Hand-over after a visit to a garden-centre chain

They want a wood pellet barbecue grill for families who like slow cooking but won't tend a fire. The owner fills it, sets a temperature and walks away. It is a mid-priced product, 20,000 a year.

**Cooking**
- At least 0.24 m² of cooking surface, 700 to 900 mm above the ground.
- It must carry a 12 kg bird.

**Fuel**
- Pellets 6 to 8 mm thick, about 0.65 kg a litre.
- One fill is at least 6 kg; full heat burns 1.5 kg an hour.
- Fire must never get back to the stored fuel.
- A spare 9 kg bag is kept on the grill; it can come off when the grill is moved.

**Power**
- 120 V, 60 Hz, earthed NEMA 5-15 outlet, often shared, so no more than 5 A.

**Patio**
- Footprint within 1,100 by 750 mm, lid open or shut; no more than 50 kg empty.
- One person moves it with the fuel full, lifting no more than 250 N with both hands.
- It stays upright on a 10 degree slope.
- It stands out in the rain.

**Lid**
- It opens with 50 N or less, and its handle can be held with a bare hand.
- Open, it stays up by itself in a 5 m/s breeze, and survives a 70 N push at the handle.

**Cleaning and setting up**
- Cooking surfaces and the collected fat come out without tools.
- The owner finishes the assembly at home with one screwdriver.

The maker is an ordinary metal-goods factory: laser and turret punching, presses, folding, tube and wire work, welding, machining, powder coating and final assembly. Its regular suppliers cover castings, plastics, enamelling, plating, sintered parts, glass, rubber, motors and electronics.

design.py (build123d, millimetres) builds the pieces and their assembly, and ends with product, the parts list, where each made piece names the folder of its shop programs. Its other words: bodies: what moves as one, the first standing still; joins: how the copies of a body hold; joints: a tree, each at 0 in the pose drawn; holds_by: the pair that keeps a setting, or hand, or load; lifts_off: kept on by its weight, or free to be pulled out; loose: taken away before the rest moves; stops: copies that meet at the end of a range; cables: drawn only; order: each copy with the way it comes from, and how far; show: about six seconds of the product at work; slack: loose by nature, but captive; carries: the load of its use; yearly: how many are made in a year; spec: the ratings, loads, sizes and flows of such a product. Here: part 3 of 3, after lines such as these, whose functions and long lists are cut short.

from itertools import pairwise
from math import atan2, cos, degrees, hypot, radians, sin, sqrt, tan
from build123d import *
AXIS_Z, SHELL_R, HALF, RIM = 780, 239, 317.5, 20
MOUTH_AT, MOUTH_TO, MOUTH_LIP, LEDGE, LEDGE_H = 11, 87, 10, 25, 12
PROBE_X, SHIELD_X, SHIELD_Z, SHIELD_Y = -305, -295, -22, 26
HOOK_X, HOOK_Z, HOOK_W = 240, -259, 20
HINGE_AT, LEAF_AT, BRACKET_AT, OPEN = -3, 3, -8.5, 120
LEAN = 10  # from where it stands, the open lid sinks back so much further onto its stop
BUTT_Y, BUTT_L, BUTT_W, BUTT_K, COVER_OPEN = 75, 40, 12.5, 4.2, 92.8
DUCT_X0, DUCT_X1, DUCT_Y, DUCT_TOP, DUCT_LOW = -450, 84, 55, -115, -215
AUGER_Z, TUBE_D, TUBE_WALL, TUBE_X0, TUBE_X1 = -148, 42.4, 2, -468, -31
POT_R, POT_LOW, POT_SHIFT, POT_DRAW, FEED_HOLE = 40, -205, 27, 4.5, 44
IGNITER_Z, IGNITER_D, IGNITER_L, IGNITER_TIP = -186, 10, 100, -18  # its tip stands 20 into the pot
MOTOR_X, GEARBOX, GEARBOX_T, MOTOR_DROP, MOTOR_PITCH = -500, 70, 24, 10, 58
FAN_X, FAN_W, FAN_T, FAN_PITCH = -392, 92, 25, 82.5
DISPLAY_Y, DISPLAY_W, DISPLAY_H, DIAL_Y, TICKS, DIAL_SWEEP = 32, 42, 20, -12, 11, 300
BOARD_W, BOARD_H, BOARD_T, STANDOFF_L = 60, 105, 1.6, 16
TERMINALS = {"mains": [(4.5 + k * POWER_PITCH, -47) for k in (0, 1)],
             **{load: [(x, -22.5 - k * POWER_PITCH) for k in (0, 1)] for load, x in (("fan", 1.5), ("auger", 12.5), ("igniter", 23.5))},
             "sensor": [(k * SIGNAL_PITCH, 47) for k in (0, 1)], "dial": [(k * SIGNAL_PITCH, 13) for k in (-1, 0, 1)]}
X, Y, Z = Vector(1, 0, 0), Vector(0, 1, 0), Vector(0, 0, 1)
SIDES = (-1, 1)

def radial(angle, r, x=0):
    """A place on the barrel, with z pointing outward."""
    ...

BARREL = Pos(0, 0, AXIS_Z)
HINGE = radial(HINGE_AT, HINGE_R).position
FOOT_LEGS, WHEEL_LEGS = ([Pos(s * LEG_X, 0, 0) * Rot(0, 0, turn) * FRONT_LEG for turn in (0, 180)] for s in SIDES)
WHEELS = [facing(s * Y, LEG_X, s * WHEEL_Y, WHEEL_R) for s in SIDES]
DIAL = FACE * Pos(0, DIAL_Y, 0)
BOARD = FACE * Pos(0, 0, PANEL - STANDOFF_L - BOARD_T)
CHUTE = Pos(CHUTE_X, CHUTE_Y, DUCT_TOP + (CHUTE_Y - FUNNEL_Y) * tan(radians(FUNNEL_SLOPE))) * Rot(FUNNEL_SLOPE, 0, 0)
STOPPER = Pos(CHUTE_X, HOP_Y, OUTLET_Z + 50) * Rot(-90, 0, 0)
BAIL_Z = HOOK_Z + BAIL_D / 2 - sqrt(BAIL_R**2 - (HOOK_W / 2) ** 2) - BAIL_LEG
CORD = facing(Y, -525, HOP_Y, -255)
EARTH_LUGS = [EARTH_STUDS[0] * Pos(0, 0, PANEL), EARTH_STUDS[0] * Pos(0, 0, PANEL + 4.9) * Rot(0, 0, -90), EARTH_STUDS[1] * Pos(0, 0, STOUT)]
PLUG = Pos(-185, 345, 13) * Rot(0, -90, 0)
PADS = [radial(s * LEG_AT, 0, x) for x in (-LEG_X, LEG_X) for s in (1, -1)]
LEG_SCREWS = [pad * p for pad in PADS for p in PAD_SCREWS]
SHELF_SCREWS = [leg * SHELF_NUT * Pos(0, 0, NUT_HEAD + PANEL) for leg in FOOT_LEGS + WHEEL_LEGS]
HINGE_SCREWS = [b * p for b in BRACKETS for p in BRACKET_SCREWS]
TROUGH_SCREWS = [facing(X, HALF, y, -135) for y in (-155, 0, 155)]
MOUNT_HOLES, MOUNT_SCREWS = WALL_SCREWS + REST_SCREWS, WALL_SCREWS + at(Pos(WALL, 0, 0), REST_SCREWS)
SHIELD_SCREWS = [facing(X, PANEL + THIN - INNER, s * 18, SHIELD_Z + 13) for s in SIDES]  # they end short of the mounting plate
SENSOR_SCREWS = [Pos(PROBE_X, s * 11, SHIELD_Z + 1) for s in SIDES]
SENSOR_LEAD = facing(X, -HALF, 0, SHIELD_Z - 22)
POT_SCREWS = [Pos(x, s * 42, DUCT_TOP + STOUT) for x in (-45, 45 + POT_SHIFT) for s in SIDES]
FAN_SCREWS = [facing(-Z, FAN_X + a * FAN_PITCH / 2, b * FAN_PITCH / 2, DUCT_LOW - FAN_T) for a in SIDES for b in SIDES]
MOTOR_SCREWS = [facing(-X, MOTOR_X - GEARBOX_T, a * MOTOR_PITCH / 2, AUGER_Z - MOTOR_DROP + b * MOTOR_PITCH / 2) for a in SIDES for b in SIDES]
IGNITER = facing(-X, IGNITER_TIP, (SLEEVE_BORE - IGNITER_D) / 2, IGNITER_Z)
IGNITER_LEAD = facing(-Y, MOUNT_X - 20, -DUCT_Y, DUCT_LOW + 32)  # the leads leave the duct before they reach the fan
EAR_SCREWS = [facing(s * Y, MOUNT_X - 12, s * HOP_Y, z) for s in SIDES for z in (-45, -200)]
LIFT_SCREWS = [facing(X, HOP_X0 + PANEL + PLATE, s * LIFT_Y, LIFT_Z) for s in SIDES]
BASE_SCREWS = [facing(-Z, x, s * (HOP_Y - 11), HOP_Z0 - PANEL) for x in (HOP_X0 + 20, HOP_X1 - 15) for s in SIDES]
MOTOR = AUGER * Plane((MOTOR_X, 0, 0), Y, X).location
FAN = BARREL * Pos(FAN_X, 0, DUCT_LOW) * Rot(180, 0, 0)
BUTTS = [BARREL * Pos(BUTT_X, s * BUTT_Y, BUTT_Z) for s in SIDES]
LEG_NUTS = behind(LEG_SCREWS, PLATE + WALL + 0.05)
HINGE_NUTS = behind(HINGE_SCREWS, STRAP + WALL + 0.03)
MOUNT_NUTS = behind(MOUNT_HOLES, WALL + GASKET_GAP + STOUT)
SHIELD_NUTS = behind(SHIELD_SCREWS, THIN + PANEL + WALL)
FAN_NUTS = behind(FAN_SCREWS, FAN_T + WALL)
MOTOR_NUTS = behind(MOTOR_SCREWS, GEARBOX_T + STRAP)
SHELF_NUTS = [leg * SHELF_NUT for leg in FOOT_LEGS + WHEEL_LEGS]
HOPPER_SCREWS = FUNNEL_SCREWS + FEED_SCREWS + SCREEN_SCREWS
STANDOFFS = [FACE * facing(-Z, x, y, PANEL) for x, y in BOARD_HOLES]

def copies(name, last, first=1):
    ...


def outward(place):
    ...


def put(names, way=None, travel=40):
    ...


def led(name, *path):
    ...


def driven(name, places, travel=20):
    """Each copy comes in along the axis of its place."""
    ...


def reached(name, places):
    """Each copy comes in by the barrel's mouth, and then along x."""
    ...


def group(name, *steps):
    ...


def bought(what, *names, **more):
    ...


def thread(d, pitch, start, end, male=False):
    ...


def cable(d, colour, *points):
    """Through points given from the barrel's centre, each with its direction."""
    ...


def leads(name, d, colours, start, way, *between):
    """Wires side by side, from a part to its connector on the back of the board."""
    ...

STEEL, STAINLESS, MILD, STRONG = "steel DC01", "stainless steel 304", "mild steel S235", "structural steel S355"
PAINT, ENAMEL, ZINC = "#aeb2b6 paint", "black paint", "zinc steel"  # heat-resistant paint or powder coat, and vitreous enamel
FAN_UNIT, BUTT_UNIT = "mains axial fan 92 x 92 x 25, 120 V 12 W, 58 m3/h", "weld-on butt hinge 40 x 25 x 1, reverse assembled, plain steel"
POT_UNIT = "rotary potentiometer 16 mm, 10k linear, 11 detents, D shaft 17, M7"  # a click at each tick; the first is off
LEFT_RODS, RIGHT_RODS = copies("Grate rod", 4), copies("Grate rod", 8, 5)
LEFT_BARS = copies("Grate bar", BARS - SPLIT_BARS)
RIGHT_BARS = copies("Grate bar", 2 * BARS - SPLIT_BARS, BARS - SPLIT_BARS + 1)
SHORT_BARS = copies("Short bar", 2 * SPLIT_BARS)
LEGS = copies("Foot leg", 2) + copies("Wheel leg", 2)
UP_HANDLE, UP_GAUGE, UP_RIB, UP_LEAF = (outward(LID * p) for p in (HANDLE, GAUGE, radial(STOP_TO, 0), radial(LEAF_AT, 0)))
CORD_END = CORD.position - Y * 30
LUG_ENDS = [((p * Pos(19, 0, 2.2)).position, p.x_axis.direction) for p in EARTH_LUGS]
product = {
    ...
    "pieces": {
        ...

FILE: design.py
        **bought(FAN_UNIT, "Fan rotor", material="steel", finish="black paint", grams=103),
        **bought(BUTT_UNIT, "Fixed leaf", "Moving leaf", material=MILD, finish=PAINT, grams=6),
        **bought(POT_UNIT, "Potentiometer", material=ZINC, finish=ZINC, grams=6.5, threads=[thread(7, 0.75, (0, 0, 1), (0, 0, 7), True)]),
        **bought(POT_UNIT, "Dial shaft", material="aluminium", finish="aluminium", grams=1.6),
        **bought("panel nut M7 x 0.75", "Dial nut", material="brass", finish="nickel", grams=0.8, threads=[thread(7, 0.75, (0, 0, 0), (0, 0, 2))]),
        **bought("fluted pointer knob, 30 mm, for a 6 mm D shaft", "Knob", material="ABS", finish="black plastic", grams=5.5),

        **bought("snap-in cord grip and strain relief for 8 mm cord", "Strain relief", material="PA6", finish="black plastic", grams=2),
        **bought("earth ring terminal for an M4 stud, crimped", "Earth lug", material="copper", finish="tin", grams=1),
        **bought("NEMA 5-15P plug moulded on an outdoor cord SJTW 18/3, 120 V 10 A", "Plug", material="PVC", finish="black plastic", grams=27),
    },

    "bodies": {
        "frame": ["Shell-1"],
        "lid": ["Lid-1", "Lid stop-1", "Stop rib-1", "Hinge gusset-1", "Heat shield-1", "Handle grip-1", "Thermometer-1", "Thermometer nut-1",
                *[f"{n}-{k}" for n in ("Knuckle", "Bezel", "Fibre washer", "Handle elbow", "Handle plug", "Handle screw", "Handle washer", "Shield spacer",
                                       "Handle lock washer", "Stop screw", "Stop washer", "Stop nut") for k in (1, 2)]],
        "left grate": LEFT_RODS + LEFT_BARS + SHORT_BARS,
        "right grate": RIGHT_RODS + RIGHT_BARS,
        "cover": ["Hopper cover-1", *copies("Moving leaf", 2)],
        "auger": ["Auger shaft-1", "Auger flight-1", "Cross pin-1", "Motor shaft-1"],
        "fan": ["Fan rotor-1"],
        "dial": ["Dial shaft-1", "Knob-1"],
        "stopper": ["Stopper-1"],
        "bail": ["Bail-1"],
        "bucket": ["Bucket-1"],
        "front wheel": ["Wheel half-1", "Wheel half-2", "Wheel cap-1"],
        "rear wheel": ["Wheel half-3", "Wheel half-4", "Wheel cap-2"],
    },
    "joins": [
        # Spot welds where sheets lap and wires cross, arc welds elsewhere; rain gutter, flashing and spout all along; the wheel halves on a hot plate
        # The lid stop, pinned in a jig by its screw holes, gets two 3 mm fillets 20 long: across its end, and round the rib's corner
        *[["Shell-1", n, "weld"] for n in ("Left wall-1", "Right wall-1", "Rear ledge-1", "Front ledge-1", "Hook-1", "Stop seat-1")],
        *[[a, b, "weld"] for a, b in (
            ("Rack bracket-1", "Left wall-1"), ("Rack bracket-2", "Right wall-1"), ("Baffle rest-1", "Left wall-1"), ("Duct-1", "Duct floor-1"),
            ("Drip rest-1", "Left wall-1"), ("Drip rest-2", "Left wall-1"), ("Drip rest-3", "Right wall-1"), ("Drip rest-4", "Right wall-1"),
            ("Feed tube-1", "Duct floor-1"), ("Mounting plate-1", "Duct-1"), ("Motor bracket-1", "Duct-1"), ("Igniter sleeve-1", "Sleeve saddle-1"),
            ("Sleeve saddle-1", "Duct floor-1"), ("Spout-1", "Trough-1"), ("Rain gutter-1", "Feed plate-1"),
            ("Auger flight-1", "Auger shaft-1"), ("Hopper back-1", "Hopper front-1"), ("Funnel end-1", "Funnel-1"), ("Chute-1", "Funnel-1"),
            ("Mounting plate-1", "Duct floor-1"), ("Stop seat-1", "Right wall-1"), ("Stop rib-1", "Lid-1"), ("Hinge gusset-1", "Lid-1"),
            ("Hinge gusset-1", "Knuckle-2"), ("Lid stop-1", "Stop rib-1"), ("Rain flashing-1", "Left wall-1"),
            ("Wheel half-1", "Wheel half-2"), ("Wheel half-3", "Wheel half-4"))],
        *[[f"{a}-{k}", b.format(k), "weld"] for k in (1, 2) for a, b in (
            ("Knuckle", "Lid-1"), ("Hinge pin", "Hinge bracket-{}"), ("Handle elbow", "Handle grip-1"), ("Handle plug", "Handle elbow-{}"),
            ("Axle", "Wheel leg-{}"), ("Throat", "Feed tube-1"), ("Fixed leaf", "Feed plate-1"), ("Moving leaf", "Hopper cover-1"),
            ("Handle plate", "Hopper front-1"))],
        *[[a, b, "weld"] for a, b in zip(LEGS, copies("Leg plate", 4))],
        *[[bar, rod, "weld"] for bars, rods in ((LEFT_BARS, LEFT_RODS), (RIGHT_BARS, RIGHT_RODS),
                                                (SHORT_BARS[::2], LEFT_RODS[:2]), (SHORT_BARS[1::2], LEFT_RODS[2:])) for bar in bars for rod in rods],
        *[[n, sheet, "press"] for name, count, sheet in (
            ("Leg nut", 16, "Shell-1"), ("Hinge nut", 4, "Shell-1"), ("Mount nut", 6, "Mounting plate-1"), ("Motor nut", 4, "Motor bracket-1"),
            ("Fan nut", 4, "Duct floor-1"), ("Stopper nut", 1, "Hopper back-1"), ("Standoff", 4, "Controller face-1"),
            ("Shield nut", 2, "Left wall-1"), ("Cross pin", 1, "Auger shaft-1"), ("Knob", 1, "Dial shaft-1")) for n in copies(name, count)],
        *[[a, b, "crimp"] for a, b in zip(copies("Shelf nut", 4), LEGS)],
        ["Earth stud-1", "Hopper back-1", "press"], ["Earth stud-2", "Mounting plate-1", "press"],
        *[[f"Foot-{k}", f"Foot leg-{k}", "snap"] for k in (1, 2)],
        *[[f"Wheel cap-{k}", f"Wheel half-{2 * k - 1}", "snap"] for k in (1, 2)],
        *[[f"Hitch pin-{k}", f"Axle-{k}", "snap"] for k in (1, 2)],
        ["Strain relief-1", "Hopper back-1", "snap"], ["Grommet-1", "Duct-1", "snap"], ["Sensor grommet-1", "Mounting plate-1", "snap"],
        ["Display window-1", "Controller face-1", "glue"], ["Power module-1", "Board-1", "solder"], ["Display-1", "Board-1", "solder"],
        ["Baffle-1", "Baffle rest-1", "rests"], ["Baffle-1", "Trough-1", "rests"],
        ["Drip strip-1", "Drip rest-2", "rests"], ["Drip strip-1", "Drip rest-3", "rests"],
        ["Drip strip-2", "Drip rest-1", "rests"], ["Drip strip-2", "Drip rest-4", "rests"],
    ],
    "joints": [
        # Only their weight holds lid and cover, shut or open: on their stops they stand 14 and 10 degrees past balance
        {"name": "lid", "type": "hinge", "on": "frame", "moves": "lid", "at": HINGE + Z * AXIS_Z, "axis": X, "range": [-LEAN, OPEN], "holds_by": "posed"},
        {"name": "cover", "type": "hinge", "on": "frame", "moves": "cover", "at": BUTTS[0].position, "axis": Y, "range": [0, COVER_OPEN], "holds_by": "hand"},
        # The grates lie between the ledges' upstands, and must be lifted over the front one to come out
        *[{"name": n, "type": "slide", "on": "frame", "moves": n, "at": BARREL.position, "axis": Z, "range": [0, 3 * LEDGE_H], "loose": True} for n in ("left grate", "right grate")],
        # The gear motor has no brake: the drag of its gears holds the auger
        {"name": "auger", "type": "hinge", "on": "frame", "moves": "auger", "at": MOTOR.position, "axis": -X, "holds_by": ["Motor shaft-1", "Gear motor-1"]},
        {"name": "fan", "type": "hinge", "on": "frame", "moves": "fan", "at": FAN.position, "axis": Z},
        {"name": "dial", "type": "hinge", "on": "frame", "moves": "dial", "at": (BARREL * DIAL).position, "axis": Y, "range": [-DIAL_SWEEP / 2, DIAL_SWEEP / 2],
         "holds_by": ["Dial shaft-1", "Potentiometer-1"]},
        {"name": "stopper", "type": "hinge", "on": "frame", "moves": "stopper", "at": (BARREL * STOPPER).position, "axis": Y, "holds_by": ["Thumb screw-1", "Stopper-1"], "range": [-24, 176]},
        {"name": "bail", "type": "hinge", "on": "frame", "moves": "bail", "at": (HOOK_X, 0, AXIS_Z + HOOK_Z), "axis": Y, "slack": True, "lifts_off": True},
        {"name": "bucket", "type": "hinge", "on": "bail", "moves": "bucket", "at": (HOOK_X, 0, AXIS_Z + BAIL_Z), "axis": Y, "slack": True},
        *[{"name": n, "type": "hinge", "on": "frame", "moves": n, "at": p.position, "axis": Y} for n, p in zip(("front wheel", "rear wheel"), WHEELS)],
    ],
    "stops": [
        {"joint": "lid", "at": -LEAN, "between": ["Lid stop-1", "Stop seat-1"]}, {"joint": "lid", "at": OPEN, "between": ["Lid-1", "Left wall-1"]},
        {"joint": "cover", "at": 0, "between": ["Hopper cover-1", "Hopper front-1"]}, {"joint": "cover", "at": COVER_OPEN, "between": ["Hopper cover-1", "Left wall-1"]},
    ],
    "cables": [
        cable(8, "black", ((PLUG * Pos(0, 0, 48)).position - Z * AXIS_Z, -X), ((-275, 325, -700), Z), ((-270, 300, -290), Z), ((-400, 215, -225), -X),
              (CORD.position + Y * 20, -Y), (CORD_END, -Y)),
        cable(2.5, "green", LUG_ENDS[0], ((-505, 100, -228), -X), ((-525, 82, -242), -Z), (CORD_END, Y)),
        cable(2.5, "green", LUG_ENDS[1], ((-370, 100, -232), X), (LUG_ENDS[2][0], -LUG_ENDS[2][1])),  # bonds the burner and the barrel
        *leads("mains", 2.5, ("black", "white"), CORD_END, -Y),
        *leads("igniter", 1.8, ("purple", "white"), IGNITER.position - X * IGNITER_L, -X, (IGNITER_LEAD.position + Vector(35, 30), -X),
               (IGNITER_LEAD.position + Y * 8, -Y), (IGNITER_LEAD.position - Y * 8, -Y), ((-440, -82, -200), -X)),
        *leads("auger", 1.8, ("red", "white"), (MOTOR_X - 38, -8, AUGER_Z - 58), -Z, ((-505, -55, -222), -Y)),
        *leads("fan", 1.8, ("orange", "white"), (FAN_X - 30, -FAN_W / 2, DUCT_LOW - 8), -Y),
        *leads("sensor", 1.2, ("grey", "grey"), (PROBE_X, 0, SHIELD_Z - 12), -Z, (SENSOR_LEAD.position, -X), (SENSOR_LEAD.position - X * 7, -X),
               ((-332, -40, -75), (0, -1, -1)), ((-333, -95, -135), -Z), ((-370, -105, -175), -X), ((-480, -80, -138), -X)),  # they hang in a drip loop
        *[cable(1.2, "blue", ((DIAL * Pos(5 * k, 17, -3.55)).position, Z), ((BOARD * Pos(*pad, BOARD_T)).position, Y)) for k, pad in enumerate(TERMINALS["dial"], -1)],
    ],
    "order": [
        # Each weldment is coated before anything is screwed or snapped to it; wires are laid as their parts go in
        put("Shell-1"), *driven("Leg nut", LEG_NUTS), *driven("Hinge nut", HINGE_NUTS), put("Rear ledge-1", -Y), put("Front ledge-1", Y), put("Hook-1", -Z),
        put("Stop seat-1", -outward(radial(MOUTH_AT, 0))),
        group("left end", put("Left wall-1"), *driven("Shield nut", SHIELD_NUTS), put("Rain flashing-1", -X), put(["Rack bracket-1", "Baffle rest-1", "Drip rest-1", "Drip rest-2"], X)),
        put("@left end", -X, 60),
        group("right end", put("Right wall-1"), put(["Rack bracket-2", "Drip rest-3", "Drip rest-4"], -X)), put("@right end", X, 60),
        group("burner",
              put("Duct floor-1"), *driven("Fan nut", FAN_NUTS), put("Sleeve saddle-1", Z, 110), put("Igniter sleeve-1", Z, 110),
              group("feed", put("Feed tube-1"), put("Throat-1", Z), put("Throat-2", Z)), led("@feed", X * 25, Z * 70),
              put("Duct-1", Z, 110),
              group("bracket", put("Motor bracket-1"), *driven("Motor nut", MOTOR_NUTS)), put("@bracket", -X, 60),
              group("mount", put("Mounting plate-1"), *driven("Mount nut", MOUNT_NUTS), put("Earth stud-2", X)), put("@mount", X, 440),
              put("Sensor grommet-1", X, 10), put("Gasket-1", X, 420), put(copies("Gasket spacer", 6), X),
              led("Igniter-1", X * (TUBE_X1 + 0.5 + IGNITER_L - IGNITER_TIP), Z * 100), put("Set screw-1", -Y, 60), put("Grommet-1", -Y, 10),
              led("Burner pot-1", X * POT_SHIFT, Z * 100), *driven("Pot screw", POT_SCREWS),
              group("screw", put("Auger shaft-1"), put("Auger flight-1", X, 420)), put("@screw", -X, 480), put("Auger bush-1", -X, 60), put("Bush screw-1", Z),
              put(["Gear motor-1", "Motor shaft-1"], -X), *driven("Motor screw", MOTOR_SCREWS, 45), put("Cross pin-1", Z, 50),
              put(["Fan frame-1", "Fan rotor-1"], -Z, 100), *driven("Fan screw", FAN_SCREWS, 100)),
        put("@burner", -X, 420), *reached("Mount screw", MOUNT_SCREWS),
        group("hopper",
              put("Hopper front-1"), put(copies("Handle plate", 2), X),
              group("back", put("Hopper back-1"), put("Stopper nut-1", -Y), put("Earth stud-1", Y)), put("@back", X),
              group("cover", put("Hopper cover-1"), put(["Fixed leaf-1", "Moving leaf-1"], -Z), put(["Fixed leaf-2", "Moving leaf-2"], -Z)),
              group("hinged plate", put("Feed plate-1"), put("Rain gutter-1", X), put("@cover", Z)),
              put("Lifting handle-1", -X), *driven("Lifting screw", LIFT_SCREWS),
              group("funnel", put("Funnel-1"), put("Funnel end-1", Z), put("Chute-1", -outward(CHUTE))), put("@funnel", X, 260),
              put("Screen-1", Z, 60), put("@hinged plate", Z, 290), *driven("Hopper screw", HOPPER_SCREWS),
              put("Stopper-1", Y), put("Thumb screw-1", Y), put("Strain relief-1", Y)),
        put("@hopper", -X, 270), *driven("Ear screw", EAR_SCREWS),
        *[put(f"Earth {n}-{k}", outward(p), 20) for k, p in enumerate(EARTH_LUGS, 1) for n in ("lug", "washer", "nut")],
        group("controller",
              put("Controller face-1"), *driven("Standoff", STANDOFFS), put("Display window-1", Y), put(["Potentiometer-1", "Dial shaft-1"], Y),
              put("Dial nut-1", -Y), put("Knob-1", -Y),
              group("board", put("Board-1"), put("Power module-1", Y), put("Display-1", -Y)), put("@board", Y), put(copies("Board screw", 4), Y)),
        put("@controller", -Y, 60), put(copies("Face screw", 2), -Y), put("Hopper base-1", -Z), *driven("Base screw", BASE_SCREWS),
        group("probe", put("Sensor shield-1"), put("Sensor-1", Z), *driven("Sensor screw", SENSOR_SCREWS)), led("@probe", X * 60, Z * 70, -Y * 300),
        *reached("Shield washer", SHIELD_SCREWS), *reached("Shield screw", SHIELD_SCREWS),
        group("drain", put("Trough-1"), put("Spout-1", -Z)), led("@drain", Z * 25, -X * 60, Z * 175, -Y * 150, Z * 75, -Y * 350),
        *driven("Trough screw", TROUGH_SCREWS), put("Emblem-1", X), put(copies("Emblem screw", 2), X),
        group("hood", put("Lid-1"), put(copies("Knuckle", 2), UP_LEAF), put("Hinge gusset-1", UP_LEAF), put("Stop rib-1", -UP_RIB),
              put("Lid stop-1", -UP_RIB), put(copies("Stop screw", 2), X), put(copies("Stop washer", 2), -X), put(copies("Stop nut", 2), -X),
              put("Thermometer-1", UP_GAUGE, 60), put("Thermometer nut-1", -UP_GAUGE, 60),
              *[step for k, s in enumerate(SIDES, 1) for step in (
                  group(f"pivot {k}", put(f"Hinge bracket-{k}"), put(f"Hinge pin-{k}", -Y)), put(f"@pivot {k}", -X * s, 50))]),
        led("@hood", (0, -20, 5), Z * 60), *driven("Hinge screw", HINGE_SCREWS),  # the stop's toe is hooked under its seat
        *[step for k, place in enumerate(FOOT_LEGS + WHEEL_LEGS, 1) for step in (
            group(f"leg {k}", put(LEGS[k - 1]), put(f"Leg plate-{k}", Z),
                  *([put(f"Axle-{k - 2}", outward(WHEELS[k - 3]), 110)] if k > 2 else []), put(f"Shelf nut-{k}", outward(SHELF_NUTS[k - 1])),
                  *([put(f"Foot-{k}", -outward(place))] if k < 3 else [])),
            put(f"@leg {k}", outward(PADS[k - 1])))],
        *driven("Leg screw", LEG_SCREWS), put("Shelf-1", X, 520), *[led(f"Shelf screw-{k}", outward(p) * 50, -Z * 60, X * 600) for k, p in enumerate(SHELF_SCREWS, 1)],
        *[step for k, place in enumerate(WHEELS, 1) for step in (
            put(f"Spacer-{k}", outward(place), 80),
            group(f"wheel {k}", put(f"Wheel half-{2 * k}"), put(f"Wheel half-{2 * k - 1}", outward(place))), put(f"@wheel {k}", outward(place), 60),
            led(f"Hitch pin-{k}", place.x_axis.direction * -20, outward(place) * 20), put(f"Wheel cap-{k}", outward(place)))],
        group("bow", put("Handle grip-1"), put("Handle elbow-1", -X), put("Handle elbow-2", X), put(copies("Handle plug", 2), -UP_HANDLE)),
        put(copies("Bezel", 2), UP_HANDLE), put(copies("Fibre washer", 2), UP_HANDLE), put("@bow", UP_HANDLE),
        put(copies("Shield spacer", 2), -UP_HANDLE, 200), put("Heat shield-1", -UP_HANDLE, 200), put(copies("Handle washer", 2), -UP_HANDLE, 200),
        put(copies("Handle lock washer", 2), -UP_HANDLE, 200), put(copies("Handle screw", 2), -UP_HANDLE, 200),
        led("Baffle-1", Z * 7, X * 15, Z * 112, -Y * 450),
        led("Drip strip-1", Z * 70, -Y * 250, Z * 60, -Y * 400), led("Drip strip-2", Z * 130, -Y * 450),  # the rear one passes under the rack brackets
        group("left grate", put(LEFT_RODS), put(LEFT_BARS + SHORT_BARS, Z)), led("@left grate", Z * (LEDGE_H + 3), -Y * 490),
        group("right grate", put(RIGHT_RODS), put(RIGHT_BARS, Z)), led("@right grate", Z * (LEDGE_H + 3), -Y * 490),

        group("pail", put("Bucket-1"), put("Bail-1", Z)), led("@pail", Z * 12, X * 18, -Z * 30, X * 140), put("Plug-1", Z),
    ],
    "show": [
        {"move": {"left grate": 30, "right grate": 30, "lid": -LEAN}, "seconds": 0.7}, {"move": {"left grate": 0, "right grate": 0}, "seconds": 0.7},
        {"move": {"cover": 85}, "seconds": 0.7}, {"move": {"cover": 0, "lid": OPEN}, "seconds": 1.2}, {"move": {"dial": 90}, "seconds": 0.5},
        {"move": {"auger": 360, "fan": 2160}, "seconds": 1.4, "steady": True}, {"move": {"lid": -LEAN}, "seconds": 1},
    ],
    "carries": [{"on": LEFT_BARS + RIGHT_BARS, "newtons": 150}, {"on": ["Shelf-1"], "newtons": 100}, {"on": ["Funnel-1"], "newtons": 80}],
    "spec": {
        "volts": 120, "watts": 250, "use": "outdoor", "hot": {"Igniter-1": 750, "Burner pot-1": 550},
        "loads": [{"on": "Lifting handle-1", "newtons": 220, "way": Z},  # with a full hopper
                  {"joint": "lid", "newtons": 80}],  # a harder push tips the empty grill
    },
}
